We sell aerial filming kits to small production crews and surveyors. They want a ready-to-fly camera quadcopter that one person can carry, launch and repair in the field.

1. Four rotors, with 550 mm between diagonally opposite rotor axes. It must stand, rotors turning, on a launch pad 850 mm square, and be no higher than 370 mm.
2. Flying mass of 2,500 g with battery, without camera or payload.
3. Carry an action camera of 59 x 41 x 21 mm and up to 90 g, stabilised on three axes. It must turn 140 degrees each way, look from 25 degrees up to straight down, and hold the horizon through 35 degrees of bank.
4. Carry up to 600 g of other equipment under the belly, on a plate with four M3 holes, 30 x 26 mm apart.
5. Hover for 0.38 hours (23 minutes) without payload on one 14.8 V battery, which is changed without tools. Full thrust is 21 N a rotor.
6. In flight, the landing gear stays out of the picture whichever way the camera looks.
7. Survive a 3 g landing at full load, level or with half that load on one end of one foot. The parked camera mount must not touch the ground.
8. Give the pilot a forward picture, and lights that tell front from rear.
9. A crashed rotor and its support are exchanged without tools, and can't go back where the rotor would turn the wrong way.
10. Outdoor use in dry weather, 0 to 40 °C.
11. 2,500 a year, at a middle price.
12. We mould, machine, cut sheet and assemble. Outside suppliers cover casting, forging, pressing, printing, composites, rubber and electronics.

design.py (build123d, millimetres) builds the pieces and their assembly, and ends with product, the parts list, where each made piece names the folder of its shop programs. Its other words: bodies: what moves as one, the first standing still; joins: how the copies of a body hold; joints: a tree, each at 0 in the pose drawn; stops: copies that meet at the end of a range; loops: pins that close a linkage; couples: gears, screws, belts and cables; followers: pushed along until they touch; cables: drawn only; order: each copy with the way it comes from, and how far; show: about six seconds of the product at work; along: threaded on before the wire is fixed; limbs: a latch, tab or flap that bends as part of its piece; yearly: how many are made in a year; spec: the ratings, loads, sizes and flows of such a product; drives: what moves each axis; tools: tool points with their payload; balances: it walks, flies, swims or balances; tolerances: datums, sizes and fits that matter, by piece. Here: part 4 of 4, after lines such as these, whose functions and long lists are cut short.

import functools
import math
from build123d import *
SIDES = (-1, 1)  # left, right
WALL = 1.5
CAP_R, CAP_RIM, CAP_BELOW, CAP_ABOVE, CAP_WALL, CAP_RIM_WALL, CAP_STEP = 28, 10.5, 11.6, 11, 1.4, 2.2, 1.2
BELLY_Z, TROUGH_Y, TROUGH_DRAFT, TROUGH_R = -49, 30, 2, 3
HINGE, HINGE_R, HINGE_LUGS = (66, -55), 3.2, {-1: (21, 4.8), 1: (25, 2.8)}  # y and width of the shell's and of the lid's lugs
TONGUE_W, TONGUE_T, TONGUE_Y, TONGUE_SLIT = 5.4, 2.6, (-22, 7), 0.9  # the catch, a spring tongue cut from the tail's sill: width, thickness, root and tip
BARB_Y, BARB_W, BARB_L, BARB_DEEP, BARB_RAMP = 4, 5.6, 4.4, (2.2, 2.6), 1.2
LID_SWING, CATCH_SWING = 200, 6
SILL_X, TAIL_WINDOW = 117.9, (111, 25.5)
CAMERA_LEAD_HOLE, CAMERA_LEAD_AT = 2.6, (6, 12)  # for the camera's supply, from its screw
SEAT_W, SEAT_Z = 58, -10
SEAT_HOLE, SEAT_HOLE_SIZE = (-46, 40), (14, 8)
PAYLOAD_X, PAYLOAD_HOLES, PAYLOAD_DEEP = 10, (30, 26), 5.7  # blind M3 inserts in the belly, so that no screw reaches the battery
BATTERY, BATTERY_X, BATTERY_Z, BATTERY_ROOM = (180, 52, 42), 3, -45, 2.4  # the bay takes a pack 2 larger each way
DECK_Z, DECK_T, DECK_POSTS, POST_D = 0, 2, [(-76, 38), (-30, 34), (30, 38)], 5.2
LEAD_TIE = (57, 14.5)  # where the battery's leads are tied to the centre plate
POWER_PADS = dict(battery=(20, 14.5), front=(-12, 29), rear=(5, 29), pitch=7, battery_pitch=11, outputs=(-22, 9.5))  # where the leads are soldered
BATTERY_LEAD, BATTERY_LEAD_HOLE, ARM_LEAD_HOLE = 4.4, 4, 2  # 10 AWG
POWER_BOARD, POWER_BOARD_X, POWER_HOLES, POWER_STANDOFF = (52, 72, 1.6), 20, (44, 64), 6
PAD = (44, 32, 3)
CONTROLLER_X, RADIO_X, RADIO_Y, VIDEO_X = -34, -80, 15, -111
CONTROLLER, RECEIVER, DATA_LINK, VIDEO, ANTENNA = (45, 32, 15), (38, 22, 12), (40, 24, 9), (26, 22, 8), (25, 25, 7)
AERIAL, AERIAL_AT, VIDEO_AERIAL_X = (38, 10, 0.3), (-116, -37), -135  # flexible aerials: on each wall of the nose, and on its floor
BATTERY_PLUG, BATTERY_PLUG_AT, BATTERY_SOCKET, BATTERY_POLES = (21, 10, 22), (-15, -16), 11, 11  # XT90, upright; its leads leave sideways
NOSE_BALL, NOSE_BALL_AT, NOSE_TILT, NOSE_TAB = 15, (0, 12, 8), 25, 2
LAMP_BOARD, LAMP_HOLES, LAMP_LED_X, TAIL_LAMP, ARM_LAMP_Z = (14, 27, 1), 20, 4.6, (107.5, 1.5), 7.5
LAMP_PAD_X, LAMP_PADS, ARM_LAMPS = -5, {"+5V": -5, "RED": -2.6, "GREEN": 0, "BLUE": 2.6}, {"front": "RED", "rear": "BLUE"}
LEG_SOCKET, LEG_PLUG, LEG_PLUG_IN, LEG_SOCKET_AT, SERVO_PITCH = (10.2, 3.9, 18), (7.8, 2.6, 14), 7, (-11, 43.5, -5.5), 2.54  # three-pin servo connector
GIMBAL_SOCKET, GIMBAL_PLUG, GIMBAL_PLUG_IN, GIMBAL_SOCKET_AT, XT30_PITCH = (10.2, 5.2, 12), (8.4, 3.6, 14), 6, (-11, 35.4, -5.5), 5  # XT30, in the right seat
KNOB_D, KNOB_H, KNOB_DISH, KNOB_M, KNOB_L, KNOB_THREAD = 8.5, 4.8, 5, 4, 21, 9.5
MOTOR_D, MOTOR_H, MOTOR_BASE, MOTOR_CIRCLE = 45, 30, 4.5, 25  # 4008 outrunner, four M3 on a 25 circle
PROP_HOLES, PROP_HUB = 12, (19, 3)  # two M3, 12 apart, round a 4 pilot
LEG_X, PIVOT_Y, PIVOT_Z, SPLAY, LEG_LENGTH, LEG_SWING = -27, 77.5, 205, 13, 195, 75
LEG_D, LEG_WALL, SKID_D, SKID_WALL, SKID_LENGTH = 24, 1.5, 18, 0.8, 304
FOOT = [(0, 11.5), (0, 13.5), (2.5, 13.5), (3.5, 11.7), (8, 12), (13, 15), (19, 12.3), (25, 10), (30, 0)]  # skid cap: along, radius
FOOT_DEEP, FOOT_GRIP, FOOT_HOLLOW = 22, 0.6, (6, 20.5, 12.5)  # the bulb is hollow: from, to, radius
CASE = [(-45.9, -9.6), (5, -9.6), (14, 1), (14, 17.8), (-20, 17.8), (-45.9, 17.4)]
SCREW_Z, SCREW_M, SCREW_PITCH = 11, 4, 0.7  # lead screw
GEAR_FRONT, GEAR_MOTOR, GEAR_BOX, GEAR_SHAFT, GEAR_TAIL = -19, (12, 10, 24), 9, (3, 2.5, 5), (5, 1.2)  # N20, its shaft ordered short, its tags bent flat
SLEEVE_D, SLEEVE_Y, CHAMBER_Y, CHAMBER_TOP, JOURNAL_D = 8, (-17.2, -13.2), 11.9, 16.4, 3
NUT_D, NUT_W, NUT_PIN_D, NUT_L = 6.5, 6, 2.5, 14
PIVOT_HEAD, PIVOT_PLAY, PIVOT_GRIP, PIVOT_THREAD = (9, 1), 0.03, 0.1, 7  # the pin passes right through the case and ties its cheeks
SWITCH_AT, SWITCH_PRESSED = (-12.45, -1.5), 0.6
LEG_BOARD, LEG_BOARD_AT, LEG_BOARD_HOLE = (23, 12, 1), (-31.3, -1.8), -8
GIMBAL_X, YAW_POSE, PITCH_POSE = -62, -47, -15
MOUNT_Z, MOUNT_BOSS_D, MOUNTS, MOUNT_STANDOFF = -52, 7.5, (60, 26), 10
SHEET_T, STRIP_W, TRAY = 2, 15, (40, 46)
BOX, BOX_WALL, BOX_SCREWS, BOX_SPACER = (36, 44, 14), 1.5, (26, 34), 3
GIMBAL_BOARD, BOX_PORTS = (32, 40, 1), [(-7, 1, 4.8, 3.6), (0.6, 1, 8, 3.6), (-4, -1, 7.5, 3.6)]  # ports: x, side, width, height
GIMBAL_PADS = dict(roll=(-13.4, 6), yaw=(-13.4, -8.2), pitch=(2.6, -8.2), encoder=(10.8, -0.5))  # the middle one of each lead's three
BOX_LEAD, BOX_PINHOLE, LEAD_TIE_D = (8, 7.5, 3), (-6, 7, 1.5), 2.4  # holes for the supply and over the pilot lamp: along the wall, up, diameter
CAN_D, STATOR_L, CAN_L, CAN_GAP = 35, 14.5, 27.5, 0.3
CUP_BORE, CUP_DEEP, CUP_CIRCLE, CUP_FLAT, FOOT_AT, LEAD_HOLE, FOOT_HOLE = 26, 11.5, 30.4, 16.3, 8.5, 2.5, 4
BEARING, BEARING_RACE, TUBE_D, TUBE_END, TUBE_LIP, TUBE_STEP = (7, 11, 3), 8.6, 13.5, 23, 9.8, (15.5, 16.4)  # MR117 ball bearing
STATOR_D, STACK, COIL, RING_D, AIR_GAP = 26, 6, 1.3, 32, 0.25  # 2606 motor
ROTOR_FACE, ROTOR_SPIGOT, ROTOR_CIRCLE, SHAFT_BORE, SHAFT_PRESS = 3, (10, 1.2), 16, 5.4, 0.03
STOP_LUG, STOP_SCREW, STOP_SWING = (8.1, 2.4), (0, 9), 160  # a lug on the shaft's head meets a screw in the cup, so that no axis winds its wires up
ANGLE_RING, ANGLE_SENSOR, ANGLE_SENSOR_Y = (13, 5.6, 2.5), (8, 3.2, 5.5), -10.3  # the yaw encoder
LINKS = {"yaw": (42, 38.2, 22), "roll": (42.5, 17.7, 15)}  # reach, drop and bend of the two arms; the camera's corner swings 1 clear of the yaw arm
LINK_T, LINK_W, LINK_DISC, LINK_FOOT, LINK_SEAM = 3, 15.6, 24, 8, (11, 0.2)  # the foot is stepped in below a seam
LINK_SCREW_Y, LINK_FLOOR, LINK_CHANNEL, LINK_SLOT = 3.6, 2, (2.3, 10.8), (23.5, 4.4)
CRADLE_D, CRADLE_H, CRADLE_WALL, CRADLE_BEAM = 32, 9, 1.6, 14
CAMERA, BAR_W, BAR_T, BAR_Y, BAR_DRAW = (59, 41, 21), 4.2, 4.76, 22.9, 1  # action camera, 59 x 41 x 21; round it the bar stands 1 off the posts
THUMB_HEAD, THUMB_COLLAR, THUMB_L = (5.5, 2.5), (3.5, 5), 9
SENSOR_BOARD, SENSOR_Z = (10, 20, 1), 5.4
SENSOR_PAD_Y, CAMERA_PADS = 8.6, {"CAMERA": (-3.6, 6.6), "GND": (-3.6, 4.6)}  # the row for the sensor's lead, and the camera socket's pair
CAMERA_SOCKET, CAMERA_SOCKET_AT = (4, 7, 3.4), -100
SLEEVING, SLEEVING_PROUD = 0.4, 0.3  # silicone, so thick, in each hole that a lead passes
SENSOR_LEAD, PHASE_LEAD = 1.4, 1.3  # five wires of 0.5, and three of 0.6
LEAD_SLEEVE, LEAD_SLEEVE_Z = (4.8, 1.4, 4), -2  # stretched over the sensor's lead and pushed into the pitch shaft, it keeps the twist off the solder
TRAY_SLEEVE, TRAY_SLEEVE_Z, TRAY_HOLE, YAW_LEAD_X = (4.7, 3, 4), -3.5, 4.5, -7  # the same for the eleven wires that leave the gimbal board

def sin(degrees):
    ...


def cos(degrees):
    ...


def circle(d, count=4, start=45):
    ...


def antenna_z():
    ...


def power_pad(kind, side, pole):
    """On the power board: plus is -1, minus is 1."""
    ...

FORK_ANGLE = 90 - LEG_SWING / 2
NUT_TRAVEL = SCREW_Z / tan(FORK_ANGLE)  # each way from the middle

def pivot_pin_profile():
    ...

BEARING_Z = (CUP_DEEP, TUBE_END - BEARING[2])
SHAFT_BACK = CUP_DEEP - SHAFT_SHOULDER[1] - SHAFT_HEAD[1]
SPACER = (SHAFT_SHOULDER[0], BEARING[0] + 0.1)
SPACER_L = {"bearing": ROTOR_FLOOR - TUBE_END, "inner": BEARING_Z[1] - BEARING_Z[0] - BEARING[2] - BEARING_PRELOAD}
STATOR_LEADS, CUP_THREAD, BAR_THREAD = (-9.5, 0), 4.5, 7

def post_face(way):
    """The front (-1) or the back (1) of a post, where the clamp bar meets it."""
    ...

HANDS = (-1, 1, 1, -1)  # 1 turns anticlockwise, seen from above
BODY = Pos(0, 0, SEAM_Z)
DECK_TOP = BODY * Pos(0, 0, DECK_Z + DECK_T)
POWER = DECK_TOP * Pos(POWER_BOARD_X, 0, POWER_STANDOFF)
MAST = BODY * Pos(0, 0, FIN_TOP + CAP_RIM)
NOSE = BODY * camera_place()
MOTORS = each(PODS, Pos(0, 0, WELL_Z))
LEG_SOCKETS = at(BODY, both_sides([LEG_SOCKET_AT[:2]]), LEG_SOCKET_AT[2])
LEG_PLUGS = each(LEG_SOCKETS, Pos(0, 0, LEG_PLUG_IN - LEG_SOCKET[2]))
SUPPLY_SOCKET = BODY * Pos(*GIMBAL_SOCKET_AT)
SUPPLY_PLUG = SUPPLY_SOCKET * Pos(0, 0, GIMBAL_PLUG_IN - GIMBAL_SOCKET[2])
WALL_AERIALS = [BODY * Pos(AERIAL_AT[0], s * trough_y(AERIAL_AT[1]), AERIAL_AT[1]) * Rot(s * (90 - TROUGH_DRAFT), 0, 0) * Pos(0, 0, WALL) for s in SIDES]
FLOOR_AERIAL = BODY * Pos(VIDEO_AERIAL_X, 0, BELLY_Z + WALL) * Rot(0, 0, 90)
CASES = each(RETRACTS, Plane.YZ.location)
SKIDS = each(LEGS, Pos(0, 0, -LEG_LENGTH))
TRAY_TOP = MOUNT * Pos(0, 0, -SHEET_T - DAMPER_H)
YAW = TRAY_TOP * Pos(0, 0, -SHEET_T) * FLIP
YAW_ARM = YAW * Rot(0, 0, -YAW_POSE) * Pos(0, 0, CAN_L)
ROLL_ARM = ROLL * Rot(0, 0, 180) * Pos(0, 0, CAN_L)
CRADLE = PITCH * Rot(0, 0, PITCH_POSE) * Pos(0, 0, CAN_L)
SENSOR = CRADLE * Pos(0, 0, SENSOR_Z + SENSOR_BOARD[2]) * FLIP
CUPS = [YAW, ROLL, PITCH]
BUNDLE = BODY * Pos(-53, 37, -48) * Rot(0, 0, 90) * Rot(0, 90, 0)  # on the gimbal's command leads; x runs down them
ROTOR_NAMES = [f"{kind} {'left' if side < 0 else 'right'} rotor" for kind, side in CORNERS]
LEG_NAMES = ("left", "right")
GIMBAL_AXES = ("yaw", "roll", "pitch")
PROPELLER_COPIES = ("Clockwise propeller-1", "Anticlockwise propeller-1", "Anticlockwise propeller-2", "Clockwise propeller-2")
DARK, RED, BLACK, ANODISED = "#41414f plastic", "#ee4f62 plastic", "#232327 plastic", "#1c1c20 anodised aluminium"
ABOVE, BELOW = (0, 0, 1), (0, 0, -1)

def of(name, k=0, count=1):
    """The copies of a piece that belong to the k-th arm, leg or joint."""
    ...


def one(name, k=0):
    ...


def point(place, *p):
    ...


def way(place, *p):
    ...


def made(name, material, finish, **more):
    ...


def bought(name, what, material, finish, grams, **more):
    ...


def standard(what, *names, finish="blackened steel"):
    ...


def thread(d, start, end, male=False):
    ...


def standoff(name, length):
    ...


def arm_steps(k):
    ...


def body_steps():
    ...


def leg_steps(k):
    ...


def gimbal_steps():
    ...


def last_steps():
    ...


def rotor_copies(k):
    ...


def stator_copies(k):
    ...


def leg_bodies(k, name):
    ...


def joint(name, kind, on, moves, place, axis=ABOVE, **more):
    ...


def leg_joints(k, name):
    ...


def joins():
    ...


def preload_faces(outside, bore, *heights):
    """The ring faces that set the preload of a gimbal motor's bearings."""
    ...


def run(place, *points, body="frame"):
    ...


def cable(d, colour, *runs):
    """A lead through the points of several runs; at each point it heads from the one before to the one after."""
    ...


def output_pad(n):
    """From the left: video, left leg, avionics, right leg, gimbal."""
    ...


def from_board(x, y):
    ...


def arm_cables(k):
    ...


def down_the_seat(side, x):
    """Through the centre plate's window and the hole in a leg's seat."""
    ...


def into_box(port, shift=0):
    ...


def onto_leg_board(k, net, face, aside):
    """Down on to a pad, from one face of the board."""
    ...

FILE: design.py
def leg_cables(k):
    side, case = SIDES[k], CASES[k]
    x, y = output_pad(side)
    leads = []
    for n, colour, net, pole in ((-1, "red", "+5V", 0), (0, "black", "GND", SERVO_PITCH), (1, "white", "PULSE", -SERVO_PITCH)):  # a servo plug has plus in the middle
        face = 1 if n else -1
        start = from_board(x, y + (2 * n + 1) * 1.4) + run(BODY, (-6 + n, side * 16, 17 + 1.5 * n)) if n < 1 else run(BODY, (-16, side * CONTROLLER[1] / 2, 13))
        leads.append(cable(0.9, colour, start, run(LEG_SOCKETS[k], (pole / 2 - 2, -side * 17, 24), (pole, -side * 3, 19), (pole, 0, 6), (pole, 0, 0))))
        leads.append(cable(0.9, colour, run(LEG_PLUGS[k], (pole, 0, -LEG_PLUG[2]), (pole - 0.5, 0, -LEG_PLUG[2] - 6)), run(BODY, (-14, side * (44 + n), -45), (-22, side * (46 + n), -47)),
                           run(case, *[(LEG_BOARD_AT[0] + n * apart, CASE[0][1] + up, face * 0.95) for apart, up in ((0.9, -2.5), (0.45, 0.8))]), onto_leg_board(k, net, face, (-n, -1))))
    back = GEAR_FRONT - GEAR_MOTOR[2] - 0.6
    motor = [cable(0.7, colour, onto_leg_board(k, net, s, (-1, 0))[::-1], run(case, (back + 0.3, 4.3, s * 1.1), (back, 6.2, s * 1.1), (back + 0.7, 7.8, s * 1.1)))
             for s, colour, net in ((-1, "red", "M1"), (1, "black", "M2"))]
    switch = [cable(0.7, "blue", run(case, (GEAR_FRONT - 2.5, z, 0.5), (GEAR_FRONT, z, 0.9), (SWITCH_AT[0] - 4.6, SWITCH_AT[1] + n * 5.08, 0.6))) for n, z in ((1, -1.5), (-1, -5.5))]  # to common and normally closed
    return [*leads, *motor, *switch]


def huddle(n):
    """Where the n-th of three leads lies in a round hole: -1, 0 or 1."""
    return (-0.4, 0.7 * n) if n else (0.8, 0)


def harness(k, n):
    """Through a gimbal motor's hollow shaft, along its arm and into the next motor's cup; in the slot the leads lie side by side."""
    arm, name = (YAW_ARM, ROLL_ARM)[k], GIMBAL_AXES[k]
    (reach, drop, bend), (u, v), y, slot = LINKS[name], huddle(n), n * SENSOR_LEAD, LINK_SLOT[0]
    centre = reach + LINK_FOOT / 2 - bend
    outside = [(centre + (bend + 1.1) * sin(a), y, bend - (bend + 1.1) * cos(a)) for a in (20, 40)]
    return [*run(arm, (u, v, SHAFT_BACK - CAN_L), (-1, y, -6), (-1, y, -1.5), (0.2, y, 1.5), (3.2, y, 2.7), (9, y, 2.3), (CAN_D / 2 - 1.5, y, 1.2), (slot - 1, y, -1), *outside,
                 (reach + u + 0.3, y, bend * 0.55), (reach + u, v, drop - LINK_FLOOR - 2), (reach + u, v, drop), body=f"{name} arm"),
            *run(CUPS[k + 1], (CUP_BORE / 2, -v, FOOT_AT - u), (CUP_BORE / 2 - 2.8, -v, FOOT_AT - u - 0.9), body=f"{name} arm")]


def service_loop(k, n):
    """In a cup, from the foot round to the hollow shaft; it and the length in the shaft take the twist."""
    return run(CUPS[k], (7.5, -n * SENSOR_LEAD, 4), (4, -n * SENSOR_LEAD, 2.3), (0.6, -n * SENSOR_LEAD, 4.6), body=f"{GIMBAL_AXES[k - 1]} arm")


def battery_cables():
    """Each loops round to the right, so that the plug comes out, and swings clear of the pack's way, without a pull on the tie."""
    (y, z), (tie_x, tie_y), found = BATTERY_PLUG_AT, LEAD_TIE, []
    x, y, lying = BATTERY_X + BATTERY[0] / 2 + 6.5, y + BATTERY_PLUG[1] / 2, DECK_Z + DECK_T + BATTERY_LEAD / 2
    loops = {-1: [(101, 14, -7), (96, 21.5, -0.5), (86, 22.5, 3.6), (74, 16.5, lying), (65, 13.1, lying)], 1: [(101.5, 10, -20.5), (103, 21, -14.5), (101.5, 27, -6), (93, 29.5, 1.5), (82, 27.5, lying), (72, 21.3, lying), (64, 17.7, lying)]}
    for pole, colour in ((-1, "red"), (1, "black")):
        (pad_x, pad_y), tied = power_pad("battery", 0, pole), tie_y + pole * BATTERY_LEAD / 2
        found.append(cable(BATTERY_LEAD, colour, run(BODY, (x, y, z - pole * BATTERY_POLES / 2), (x + 0.3, y + 6, z - pole * BATTERY_POLES / 2), *loops[pole], (tie_x + 2, tied, lying), (tie_x - 2, tied, lying)),
                           run(POWER, (pad_x + 7, (pad_y + tied) / 2, -3.4), (pad_x, pad_y, 0))))
    return found


def radio_cables():
    """The aerials' coaxial leads, the video transmitter's supply, and from it the nose camera's."""
    floor, (x, y), front = BELLY_Z + WALL, CAMERA_LEAD_AT, VIDEO_X - VIDEO[0] / 2
    found = [cable(1.1, "grey", run(DECK_TOP, (RADIO_X - size[0] / 2, s * RADIO_Y, 5)), run(BODY, (-104.5, s * 16, 4), (-107, s * 19, -10), (-105, s * 25, -26)), run(aerial, (12, 0, AERIAL[2])))
             for s, size, aerial in zip(SIDES, (RECEIVER, DATA_LINK), WALL_AERIALS)]
    found += [cable(1.1, "grey", run(BODY, (front, -4, floor + 3), (front - 5, -5, floor + 2.5)), run(FLOOR_AERIAL, (-8, 0, AERIAL[2])))]
    found += [cable(1.6, "red", from_board(*output_pad(-2)), run(BODY, (-8, -19, 22), (-30, -19, 25), (-90, -10, 22), (-108, -6, 8), (VIDEO_X, -4, -20), (VIDEO_X, -4, floor + VIDEO[2])))]
    return found + [cable(0.8, colour, run(BODY, (front, x, floor + 5 - n), (front - 10, x, floor + 7 - n)), run(NOSE, (x, y + n, -6), (x, y + n, 0), (x - 0.6, y + n, 2.9))) for n, colour in ((-0.45, "red"), (0.45, "black"))]


def under_board(lead, *points):
    """From a lead's pads on the gimbal board, through the gap over the damper plate."""
    return run(TRAY_TOP, (*GIMBAL_PADS[lead], BOX_SPACER), *points)


def gimbal_cables():
    (x, y), (lead_x, lead_z, _), board = output_pad(2), BOX_LEAD, BOX_SPACER + GIMBAL_BOARD[2]
    found = [cable(1.3, colour, from_board(x, y + n * 1.4), run(SUPPLY_SOCKET, (5 + n, -10, 23), (n * XT30_PITCH / 2 + 1, -3, 15), (n * XT30_PITCH / 2, 0, 7), (n * XT30_PITCH / 2, 0, 0))) for n, colour in ((-1, "red"), (1, "black"))]
    found += [cable(2.6, "red", run(SUPPLY_PLUG, (0, 0, -GIMBAL_PLUG[2]), (-0.5, 0, -GIMBAL_PLUG[2] - 9)), run(BODY, (-20, 35.5, -47), (-34, 38, -52), (-45, 40, -60), (-51.5, 35, -68.5)),
                    run(TRAY_TOP, (lead_x, BOX[1] / 2 + 3, lead_z), (lead_x, BOX[1] / 2 - 1.5, lead_z), (lead_x, BOX[1] / 2 - 7.4, board)))]
    found += [cable(2, "red", run(BODY, (VIDEO_X + 4, -8, BELLY_Z + WALL + VIDEO[2]), (-104, -16, -20), (-92, -30, -8), (-64, -36, -4.5), (SEAT_HOLE[0] - 3, -39.5, SEAT_Z + 2.5), (SEAT_HOLE[0], -40, SEAT_Z - 6),
                                  (-48, -38, -40), (-55, -36, -62), (-63, -33, -70)), into_box(2))]
    for n, (colour, tied) in enumerate(zip(("blue", "white", "yellow", "orange", "brown"), circle(LEAD_TIE_D - 1, 5)), -2):
        x = SEAT_HOLE[0] - n
        found.append(cable(0.8, colour, run(BODY, (x + 4, CONTROLLER[1] / 2, 12), (x + 3.5, 23, 12)), down_the_seat(1, x), run(BUNDLE, (-4, *tied), (4, *tied)), run(BODY, (x - 13, 34, -68)), into_box(1, -n)))
    for n, colour in ((-1, "yellow"), (1, "black")):  # a twisted pair
        twists = [(-74, 31, -71), (-80, 27, -60), (-92, 22, -55), (-106, 18, -55), (-120, 13, -56), (-134, 8, -54), (-150, 2.5, -52)]
        found.append(cable(0.8, colour, into_box(0, -n / 2)[::-1], run(BODY, *[(x, y, z + 0.5 * n * (-1) ** k) for k, (x, y, z) in enumerate(twists)]), run(NOSE, (n / 2, NOSE_BALL_AT[1] + NOSE_BALL / 2 - 1.2, 4))))
    video, stator = CRADLE * Rot(0, 0, CAMERA_SOCKET_AT), [(*STATOR_LEADS, z) for z in (CUP_DEEP - 1, TUBE_STEP[1] - COIL)]
    for n, colour, (x, y) in ((-1, "yellow", CAMERA_PADS["CAMERA"]), (1, "black", CAMERA_PADS["GND"])):
        found.append(cable(0.8, colour, run(SENSOR, (x, y, SENSOR_BOARD[2]), (x + 0.7 + n * 0.6, y + 1.5, 3.5), body="cradle"),
                           run(video, (CRADLE_D / 2 - CAMERA_SOCKET[0], n * 0.6, CAMERA_SOCKET[2] / 2), body="cradle")))
    starts = {-1: under_board("roll", (-12, 5.6, 2.1), (-7, 4, 2.2), (-1.2, 1.6, 2.1)), 0: [], 1: under_board("pitch", (2.1, -6.8, 1.9), (-0.5, -1.8, 1.9))}
    tray = {n: start + run(YAW * Rot(0, 0, -YAW_POSE), *[(*huddle(n), z) for z in (-SHEET_T - (0.7 if n else BOX_SPACER), -SHEET_T, 2)]) for n, start in starts.items()}
    found += [cable(SENSOR_LEAD, "black", tray[0], harness(0, 0), service_loop(1, 0), harness(1, 0), service_loop(2, 0),
                    run(CRADLE, *[(0, 0, z) for z in (SHAFT_BACK - CAN_L, LEAD_SLEEVE_Z - 2, 1, LEAD_SLEEVE_Z + LEAD_SLEEVE[2])], body="cradle"),
                    run(SENSOR, (0, 1.6, 3), (0, SENSOR_PAD_Y - 1.6, 3), (0, SENSOR_PAD_Y, SENSOR_BOARD[2]), body="cradle"))]
    for k, (n, stops) in enumerate(((-1, harness(0, -1)), (1, harness(0, 1) + service_loop(1, 1) + harness(1, 1)))):  # the phases of the roll and the pitch motor
        found += [cable(PHASE_LEAD, "black", tray[n], stops, run(CUPS[k + 1], (5, -n * 4.5, 6), (-3, -n * 5, 4.5), (-8.3, -n * 1.5, 6.3), *stator, body=f"{GIMBAL_AXES[k]} arm"))]
    found += [cable(PHASE_LEAD, "black", under_board("yaw", (-12.4, -7, 1.8), (-8.3, -2.2, 1.5)), run(YAW, (YAW_LEAD_X - 0.3, 0.8, 0), (-8.8, 0.3, 6), *stator))]
    return found + [cable(1.1, "grey", under_board("encoder", (9.5, 0.5, 1.6), (1, 4, 0.7), (-3.5, 2.8, 0.7), (-6.2, 1.4, 0.5)),
                          run(YAW, (YAW_LEAD_X, -1, 0), (-7.6, -4, 4.5), (-7, -8, 7), (-ANGLE_SENSOR[0] / 2, ANGLE_SENSOR_Y, 8)))]


def cables():
    deck = DECK_Z + DECK_T
    front, back, top = CONTROLLER_X - CONTROLLER[0] / 2, CONTROLLER_X + CONTROLLER[0] / 2, deck + PAD[2] + CONTROLLER[2]
    found = battery_cables() + [wire for k in range(4) for wire in arm_cables(k)] + leg_cables(0) + leg_cables(1) + radio_cables() + gimbal_cables()
    found += [cable(1, colour, from_board(output_pad(0)[0], y), run(BODY, (-6, y, 16), (back, y, 16))) for y, colour in ((-1.4, "red"), (1.4, "black"), (POWER_PADS["outputs"][1] / 2, "yellow"))]
    found += [cable(2, "black", run(MAST, (0, 0, antenna_z()), (0, 0, -CAP_RIM - 8)), run(BODY, (-8, 0, 42), (back - 6, 0, top + 8), (back - 7, 0, top)))]
    found += [cable(0.8, colour, run(BODY, (back - 3, 10 + n, top), (back + 3, 10 + n, top + 6), (30, 8 + n, 24), (70, 4 + n, 12), (TAIL_LAMP[0] - 13, 1.5 * n, 6), (TAIL_LAMP[0] + LAMP_PAD_X, pad_y, TAIL_LAMP[1])))
              for n, (colour, pad_y) in enumerate(zip(("white", "red", "green", "blue"), LAMP_PADS.values()), -1)]
    for s, high, colours in ((-1, RECEIVER[2], ("black", "red", "white")), (1, DATA_LINK[2], ("black", "red", "green", "white"))):  # ground, 5 V and the radios' signals
        found += [cable(0.8, colour, run(BODY, (front + 5, s * 7 + n, top), (front, s * 8 + n, top + 5), (front - 9, s * 11 + n, top + 2), (front - 12, s * 12 + n, deck + high))) for n, colour in enumerate(colours, -1)]
    return found


MOTOR = "brushless outrunner motor 4008, 600 KV, 14.8 V, 28 A peak, shaft 4"
GEAR = "N20 micro gear motor 6 V, 300 rpm, 0.04 N m stall, shaft 3, ordered 5 long"
LIMIT = "limit switch with pin plunger, 13 x 6.5 x 5.8, 1 A 30 V"
CABLE_TIE = "nylon tie 2.5 wide, 80 N, drawn tight and cut off"
GIMBAL_BEARING = "ball bearing MR117-ZZ, 7 x 11 x 3"
GIMBAL_MOTOR = "frameless gimbal motor 2606, 12 slots, 14 poles, 14.8 V, 1 A peak"

product = {
    "name": "Hero 550 camera quadcopter",
    "yearly": 2500,
    "pieces": {
        **made("Lower shell", "PC-ABS", DARK), **made("Upper shell", "PC-ABS", DARK), **made("Lid", "PC-ABS", DARK),
        **made("Mast base", "PC-ABS", DARK), **made("Mast dome", "PC-ABS", DARK), **made("Tail lens", "PC", "clear"), **made("Arm lens", "PC", "clear"),
        **made("Front arm top", "PA6-GF30", RED), **made("Front arm bottom", "PA6-GF30", RED), **made("Rear arm top", "PA6-GF30", DARK), **made("Rear arm bottom", "PA6-GF30", DARK),
        **made("Arm spigot", "PA6-GF30", BLACK), **made("Arm socket", "PA6-GF30", BLACK),
        **made("Knob", "aluminium 7075-T6", ANODISED, threads=[thread(KNOB_M, (0, 0, KNOB_THREAD - KNOB_L), (0, 0, -KNOB_L), True)]),
        **made("Propeller clamp", "aluminium 6061-T6", ANODISED), **made("Centre plate", "phenolic laminate", BLACK), **made("Foam pad", "foam", "dark grey foam"),
        **made("Power board", "FR4", "green"), **made("Lamp board", "FR4", "white"), **made("Leg board", "FR4", "green"), **made("Gimbal board", "FR4", "green"), **made("Sensor board", "FR4", "green"),
        **made("Retract plate", "aluminium 7075-T6", "aluminium"), **made("Retract case", "PA6-GF30", BLACK), **made("Retract cover", "PA6-GF30", BLACK),
        **made("Lead screw", "stainless steel 303", "stainless steel", threads=[thread(SCREW_M, (0, 0, SLEEVE_Y[1] - SLEEVE_Y[0] + 1.2), (0, 0, CHAMBER_Y - 0.1 - SLEEVE_Y[0]), True)]),
        **made("Lead nut", "brass C360", "brass", threads=[thread(SCREW_M, (-NUT_D / 2, 0, 0), (NUT_D / 2, 0, 0))]),
        **made("Pivot pin", "stainless steel 303", "stainless steel", threads=[thread(4, (0, 0, pivot_pin_profile()[-1][1]), (0, 0, pivot_pin_profile()[-1][1] - PIVOT_THREAD))]),
        **made("Trunnion", "aluminium 7075-T6", ANODISED), **made("Collar", "PA6-GF30", BLACK), **made("T joint half", "PA6-GF30", DARK),
        **made("Leg tube", "phenolic laminate", "#45434c plastic"), **made("Skid tube", "phenolic laminate", "#45434c plastic"), **made("Skid cap", "rubber EPDM", "#41414f rubber"),
        **made("Damper", "silicone", "black rubber"), **made("Damper strip", "phenolic laminate", BLACK), **made("Damper plate", "phenolic laminate", BLACK), **made("Gimbal box", "PC-ABS", BLACK),
        **made("Stator cup", "aluminium 6061-T6", ANODISED), **made("Rotor cup", "aluminium 6061-T6", ANODISED), **made("Motor cover", "aluminium 5052-H32", ANODISED),
        **made("Hollow shaft", "aluminium 7075-T6", "aluminium"), **made("Bearing spacer", "brass C360", "brass"), **made("Inner spacer", "brass C360", "brass"),
        **made("Yaw arm", "aluminium A380", "black paint"), **made("Roll arm", "aluminium A380", "black paint"), **made("Cradle", "PA6-GF30", BLACK),
        **made("Clamp bar", "aluminium 5052-H32", ANODISED, threads=[thread(2, (post_face(-1), s * BAR_Y, BAR_T / 2), (post_face(-1) - BAR_THREAD, s * BAR_Y, BAR_T / 2)) for s in SIDES]),
        **made("Thumb screw", "brass C360", "brass", threads=[thread(2, (0, 0, -2), (0, 0, -THUMB_L), True)]),
        **bought("Motor base", MOTOR, "aluminium", ANODISED, 15, threads=[thread(3, (x, y, 0), (x, y, MOTOR_BASE)) for x, y in circle(MOTOR_CIRCLE)]),
        **bought("Motor windings", MOTOR, "copper", "copper", 48), **bought("Motor bearing", MOTOR, "steel", "steel", 1),
        **bought("Motor bell", MOTOR, "steel", ANODISED, 35, threads=[thread(3, (x, y, MOTOR_H), (x, y, MOTOR_H - 7)) for x, y in circle(PROP_HOLES, 2, 0)]),
        **bought("Clockwise propeller", "carbon propeller 1455 with winglets, clockwise", "carbon fibre", "#646472 plastic", 17.5),
        **bought("Anticlockwise propeller", "carbon propeller 1455 with winglets, anticlockwise", "carbon fibre", "#646472 plastic", 17.5),
        **bought("Speed controller", "brushless speed controller 40 A, 14.8 V, with 5 V 1 A output", "plastic", "black plastic", 26),
        **bought("Battery", "lithium polymer battery 4S 14.8 V 10000 mAh 15C with XT90 socket, protection and thermistor", "lithium polymer", "#2b4f9e plastic", 880),
        **bought("Battery plug", "XT90 plug with right-angle outlet, 90 A, 120 A peak", "PA6", "yellow plastic", 7),
        **bought("Battery strap", "hook-and-loop strap 12 x 1, cut to length", "fabric", "black fabric", 1.5),
        **bought("Battery lead tie", CABLE_TIE, "nylon", "black plastic", 0.2, flexible=True), **bought("Gimbal lead tie", CABLE_TIE, "nylon", "black plastic", 0.1, flexible=True),
        **bought("Gimbal socket", "XT30 socket, keyed, 15 A", "PA6", "yellow plastic", 0.9), **bought("Gimbal plug", "XT30 plug, keyed, 15 A", "PA6", "yellow plastic", 0.7),
        **bought("Flight controller", "flight controller 5 V 0.3 A with gyroscopes, accelerometers and barometer", "plastic", "grey plastic", 25),
        **bought("Radio receiver", "radio receiver 2.4 GHz, 10 channels, 5 V", "plastic", "black plastic", 10),
        **bought("Data link", "telemetry radio 915 MHz, 5 V", "plastic", "black plastic", 12),
        **bought("Video transmitter", "video transmitter 5.8 GHz 200 mW, 7 to 24 V, with 5 V camera output", "aluminium", "aluminium", 9),
        **{name: entry for part, band in (("Control", "2.4 GHz"), ("Data", "915 MHz"), ("Video", "5.8 GHz"))
           for name, entry in bought(f"{part} aerial", f"self-adhesive flexible antenna {band}, 38 x 10, with U.FL lead", "polyimide", "black plastic", 0.6).items()},
        **bought("Satellite receiver", "satellite receiver with patch antenna and compass, 5 V", "ceramic", "#c9b08a plastic", 14),
        **bought("Nose camera", "miniature video camera 5 to 20 V with ball housing", "plastic", "black plastic", 5),
        **bought("Camera socket", "video socket, 4 poles, pitch 1.25", "PA6", "#e8e0c8 plastic", 0.1),
        **bought("Power sleeve", "bullet contact 3.5, sleeve with collar and lances, 60 A", "brass", "gold", 0.7), **bought("Power pin", "bullet contact 3.5, pin with two collars, 60 A", "brass", "gold", 1.1),
        **bought("Signal sleeve", "bullet contact 2, sleeve with collar and lances", "brass", "gold", 0.3), **bought("Signal pin", "bullet contact 2, pin with two collars", "brass", "gold", 0.4),
        **bought("Gear motor", GEAR, "steel", "steel", 8.5), **bought("Gear motor shaft", GEAR, "steel", "steel", 0.5),
        **bought("Limit switch", LIMIT, "pbt", "black plastic", 0.5), **bought("Limit switch plunger", LIMIT, "pbt", "red plastic", 0.01),
        **bought("Gimbal stator", GIMBAL_MOTOR, "copper", "copper", 15), **bought("Magnet ring", GIMBAL_MOTOR, "steel", "steel", 11),
        **bought("Board spacer", "round spacer M2.5 x 3, bore 2.7, outside 5, nylon", "nylon", "white plastic", 0.05),
        **bought("Bearing inner ring", GIMBAL_BEARING, "steel", "steel", 0.3), **bought("Bearing outer ring", GIMBAL_BEARING, "steel", "steel", 0.4),
        **bought("Yaw magnet", "ring magnet 13 x 5.6 x 2.5, magnetised across", "neodymium", "nickel", 2),
        **bought("Yaw encoder", "absolute magnetic angle sensor, off-axis, 3.3 V, pulse-width output", "plastic", "black plastic", 0.3),
        **bought("Lid pin", "half-length grooved pin 2 x 8, stainless, ISO 8745", "stainless steel", "stainless steel", 0.2),
        **bought("Thrust ring", "shim ring 4 x 8 x 0.5, DIN 988, hardened steel", "steel", "steel", 0.15),
        **bought("Leg socket", "servo socket, keyed, 3 poles, pitch 2.54, 3 A", "PA6", "black plastic", 0.6), **bought("Leg plug", "servo plug, keyed, 3 poles, pitch 2.54, 3 A", "PA6", "black plastic", 0.4),
        **{name: entry for part, hole, grams in (("Shaft", SHAFT_BORE, 0.15), ("Stator", LEAD_HOLE, 0.02), ("Foot", FOOT_HOLE, 0.03))
           for name, entry in bought(f"{part} sleeving", f"silicone sleeving {hole + 0.1:.1f} x {hole + 0.1 - 2 * SLEEVING:.1f}, cut to length", "silicone", "black rubber", grams).items()},
        **bought("Lead sleeve", "silicone sleeve 4.8 x 1.4, cut to length, as strain relief", "silicone", "black rubber", 0.08),
        **bought("Tray sleeve", "silicone sleeve 4.7 x 3, cut to length, as strain relief", "silicone", "black rubber", 0.05),
        **standoff("Board standoff", POWER_STANDOFF), **standoff("Gimbal standoff", MOUNT_STANDOFF),
        **standard("TAPPING 2.2x4.5", "Key screw"), **standard("TAPPING 2.2x6.5", "Shell screw", "Mast screw", "Centre plate screw", "Nose camera screw", "Lamp screw", "Arm screw"),
        **standard("TAPPING 2.2x9.5", "Spigot screw", "Socket screw"), **standard("TAPPING 2.2x13", "Stub screw"),
        **standard("TAPPING 2.2x13", "Box screw", finish="zinc steel"), **standard("TAPPING 2.2x16", "Case screw", finish="zinc steel"),
        **standard("ISO7380 M3x5", "Power board screw"), **standard("ISO7380 M3x6", "Motor screw", "Strip screw"), **standard("ISO7380 M3x8", "Plate screw"),
        **standard("ISO7380 M3x10", "Propeller screw"), **standard("ISO7380 M3x35", "Collar bolt"), **standard("ISO7380 M2.5x6", "Flange screw"), **standard("ISO7380 M2.5x12", "T joint screw"),
        **standard("ISO4762 M2x5", "Cup screw"), **standard("ISO4762 M2x3", "Stop screw"), **standard("ISO4762 M1.6x5", "Foot screw"), **standard("ISO4026 M2x3", "Set screw"),
        **standard("ISO10642 M2x5", "Cover screw"), **standard("ISO10642 M2x6", "Disc screw"), **standard("ISO10642 M2x12", "Cradle screw"),
        **standard("ISO4032 M3", "Standoff nut"), **standard("ISO10511 M3", "Collar nut"), **standard("ISO10511 M2.5", "T joint nut"),
        **standard("ISO7380 M4x6", "Pivot screw", finish="zinc steel"), **standard("ISO7089 M4", "Pivot washer", finish="zinc steel"),
        **standard("INSERT M3x5", "Shell insert", finish="brass"), **standard("INSERT M4x8", "Spigot insert", finish="brass"), **standard("INSERT M4x4", "Knob insert", finish="brass"),
    },
    "bodies": {
        "frame": ["Lower shell-1"],
        "lid": ["Lid-1"],
        **{name: [one("Motor bell", k), PROPELLER_COPIES[k], one("Propeller clamp", k), *of("Propeller screw", k, 2)] for k, name in enumerate(ROTOR_NAMES)},
        **leg_bodies(0, LEG_NAMES[0]), **leg_bodies(1, LEG_NAMES[1]),
        "yaw arm": ["Yaw arm-1", "Yaw magnet-1", *of("Disc screw", 0, 4), *rotor_copies(0), *stator_copies(1)],
        "roll arm": ["Roll arm-1", *of("Disc screw", 1, 4), *rotor_copies(1), *stator_copies(2)],
        "cradle": ["Cradle-1", "Lead sleeve-1", "Sensor board-1", "Camera socket-1", "Clamp bar-1", *of("Cradle screw", count=2), *of("Thumb screw", count=2), *rotor_copies(2)],
    },
    "joins": joins(),
    "tolerances": {"Stator cup": preload_faces(BEARING[1], TUBE_LIP, BEARING_Z[0] + BEARING[2], BEARING_Z[1]), "Inner spacer": preload_faces(*SPACER, SPACER_L["inner"])},
    "joints": [
        *[joint(name, "hinge", "frame", name, MOTORS[k], (0, 0, HANDS[k])) for k, name in enumerate(ROTOR_NAMES)],
        *leg_joints(0, LEG_NAMES[0]), *leg_joints(1, LEG_NAMES[1]),
        joint("yaw", "hinge", "frame", "yaw arm", YAW_ARM, BELOW, range=[-STOP_SWING - YAW_POSE, STOP_SWING - YAW_POSE]),
        joint("roll", "hinge", "yaw arm", "roll arm", ROLL_ARM, BELOW, range=[-10, 130]),  # level at 90; unpowered it hangs at 0
        joint("pitch", "hinge", "roll arm", "cradle", CRADLE, range=[-30 - PITCH_POSE, 90 - PITCH_POSE]),
        joint("lid", "hinge", "frame", "lid", BODY * Pos(HINGE[0], 0, HINGE[1]), (0, 1, 0), range=[0, LID_SWING], after={"catch": CATCH_SWING}, holds_by=["Upper shell-1", "Lid-1"]),  # the catch; open, it hangs under the pack's way
    ],
    "limbs": [{"name": "catch", "of": "Upper shell-1", "box": [[SILL_X - 0.4, TONGUE_Y[0], -BARB_DEEP[1] - 1], [SILL_X + TONGUE_W + 0.4, TONGUE_Y[1] + 0.4, TONGUE_T + 0.2]],
               "at": point(BODY, SILL_X + TONGUE_W / 2, TONGUE_Y[0], TONGUE_T / 2), "axis": [1, 0, 0], "range": [0, CATCH_SWING]}],

    "loops": [{"between": [f"{name} leg", f"{name} nut"], "type": "slot", "at": point(CASES[k], NUT_TRAVEL, SCREW_Z, 0), "axis": way(CASES[k], 0, 0, 1),
               "along": way(CASES[k], cos(FORK_ANGLE), sin(FORK_ANGLE), 0)} for k, name in enumerate(LEG_NAMES)],
    # The gear motor turns the lead screw, which moves the nut, which swings the leg; here the chain is written from the leg back
    "couples": [{"follows": f"{name} lead screw", "drive": f"{name} nut", "ratio": 360 / SCREW_PITCH, "between": [one("Lead screw", k), one("Lead nut", k)]} for k, name in enumerate(LEG_NAMES)],
    "followers": [{"joint": f"{name} plunger", "between": [one("Limit switch plunger", k), one("Trunnion", k)], "toward": -1} for k, name in enumerate(LEG_NAMES)],
    "stops": [{"joint": f"{name} nut", "at": end, "between": [one("Lead nut", k), one("Retract case", k)]} for k, name in enumerate(LEG_NAMES) for end in (0, round(2 * NUT_TRAVEL, 2))]
    + [{"joint": "yaw", "at": s * STOP_SWING - YAW_POSE, "between": ["Hollow shaft-1", "Stop screw-1"]} for s in SIDES] + [{"joint": "lid", "at": 0, "between": ["Lid-1", "Upper shell-1"]}],
    # Rotors: 600 rpm/V at 14.8 V; 0.016 N m/A gives 0.3 at 19 A and 0.45 at 28 A. Hover asks 0.14 at 4000 rpm.
    # Legs: at 5 V the gear motor gives 250 rpm and stalls at 0.033 N m. The greased screw and its collar make that 49 N, on a lever of 11 to 17; 24 turns take 6 s.
    "drives": [
        *[{"joint": name, "by": [one("Motor base", k), one("Motor bell", k)], "rated": 0.3, "peak": 0.45, "speed": 53280} for k, name in enumerate(ROTOR_NAMES)],
        *[{"joint": f"{name} leg", "by": [one("Gear motor", k), one("Gear motor shaft", k)], "rated": 0.2, "peak": 0.5, "speed": 12} for k, name in enumerate(LEG_NAMES)],
        *[{"joint": name, "by": [one("Gimbal stator", k), one("Magnet ring", k)], "rated": 0.05, "peak": 0.08, "speed": 90} for k, name in enumerate(GIMBAL_AXES)],
    ],
    "tools": [{"on": "Cradle-1", "at": point(CRADLE, post_face(-1) - CAMERA[2] / 2, 0, CRADLE_H + CAMERA[0] / 2), "payload_kg": 0.09},
              {"on": "Lower shell-1", "at": point(BODY, PAYLOAD_X, 0, MOUNT_Z), "payload_kg": 0.6}],
    "balances": True,  # it flies
    # Battery rail, 14.8 V, 21 A in hover and 112 A at the peak: XT90 plug (the isolator), 10 AWG silicone pair, power board. From there a 16 AWG pair and 3.5 mm contacts to each
    #   40 A speed controller, three phases to its motor (28 A peak). Plus is the same contact in all four joints. The arms' feeds have no fuse of their own: the pack's protection covers them.
    #   Through a 2 A fuse, the video transmitter (0.3 A), whose 5 V output feeds the nose camera; through a 5 A fuse, an XT30 plug and a 22 AWG pair, the gimbal board (3.3 A at the peak).
    #   A divider tells the flight controller the battery's voltage.
    # Avionics rail, 5 V 3 A, from the power board's first converter: flight controller, and through it receiver, data link, satellite receiver and tail lamp.
    #   Receiver, data link and video transmitter each have an aerial in the nose, ahead of the pack, on a coaxial lead.
    # Leg rail, 5 V 3 A, from the second converter: by a plug in each seat to the leg board, whose bridge drives the gear motor (1.2 A stalled).
    #   The trunnion's cam trips the limit switch 3 degrees before either end, and the motor runs on for 0.3 s into the stop.
    # Arm lamps: 5 V 0.1 A from each speed controller. The flight controller's throttle signal reaches it through the 2 mm contact.
    # Gimbal board: three bridges (1 A each), the yaw encoder's 3.3 V and pulse, and the sensor board's 3.3 V, bus and video, through the hollow shafts; four commands and ground by the coloured leads.
    # There are no brakes and no stop button: the radio disarms the motors.
    "cables": cables(),
    # Screws in metal go in with threadlocker; the lead screws, nuts and pivots are greased.
    "order": [*body_steps(), *[step for k in range(4) for step in arm_steps(k)], *leg_steps(0), *leg_steps(1), *gimbal_steps(), *last_steps()],
    "show": [
        {"light": True, "seconds": 0.3},
        {"move": {"yaw": -YAW_POSE, "roll": 90, "pitch": -PITCH_POSE, **{name: 720 for name in ROTOR_NAMES}}, "seconds": 1.2},
        {"move": {"left leg": LEG_SWING, "right leg": LEG_SWING, **{name: 2880 for name in ROTOR_NAMES}}, "seconds": 1.5, "steady": True},
        {"move": {"yaw": 170, "pitch": 80, **{name: 4680 for name in ROTOR_NAMES}}, "seconds": 1.2, "steady": True},
        {"move": {"yaw": -YAW_POSE, "roll": 110, "pitch": -PITCH_POSE, **{name: 6120 for name in ROTOR_NAMES}}, "seconds": 1, "steady": True},
        {"move": {"left leg": 0, "right leg": 0, "roll": 90, **{name: 7920 for name in ROTOR_NAMES}}, "seconds": 1.3},
    ],
    # Loads: full thrust of a rotor, and a landing at 3 g with the greatest take-off mass, level and on one end of a skid.
    "spec": {"grams": 2500, "volts": 14.8, "watts": 310, "run_hours": 0.38,
             "loads": [{"on": "Motor base-3", "newtons": 21, "way": list(ABOVE), "at": point(MOTORS[2], 0, 0, 0)}, {"on": "Skid tube-1", "newtons": 53, "way": list(ABOVE), "at": point(SKIDS[0], 0, 0, 0)},
                       {"on": "Skid tube-2", "newtons": 53, "way": list(ABOVE), "at": point(SKIDS[1], SKID_LENGTH / 2 - FOOT_DEEP + FOOT[5][0], 0, 0)}]},
}
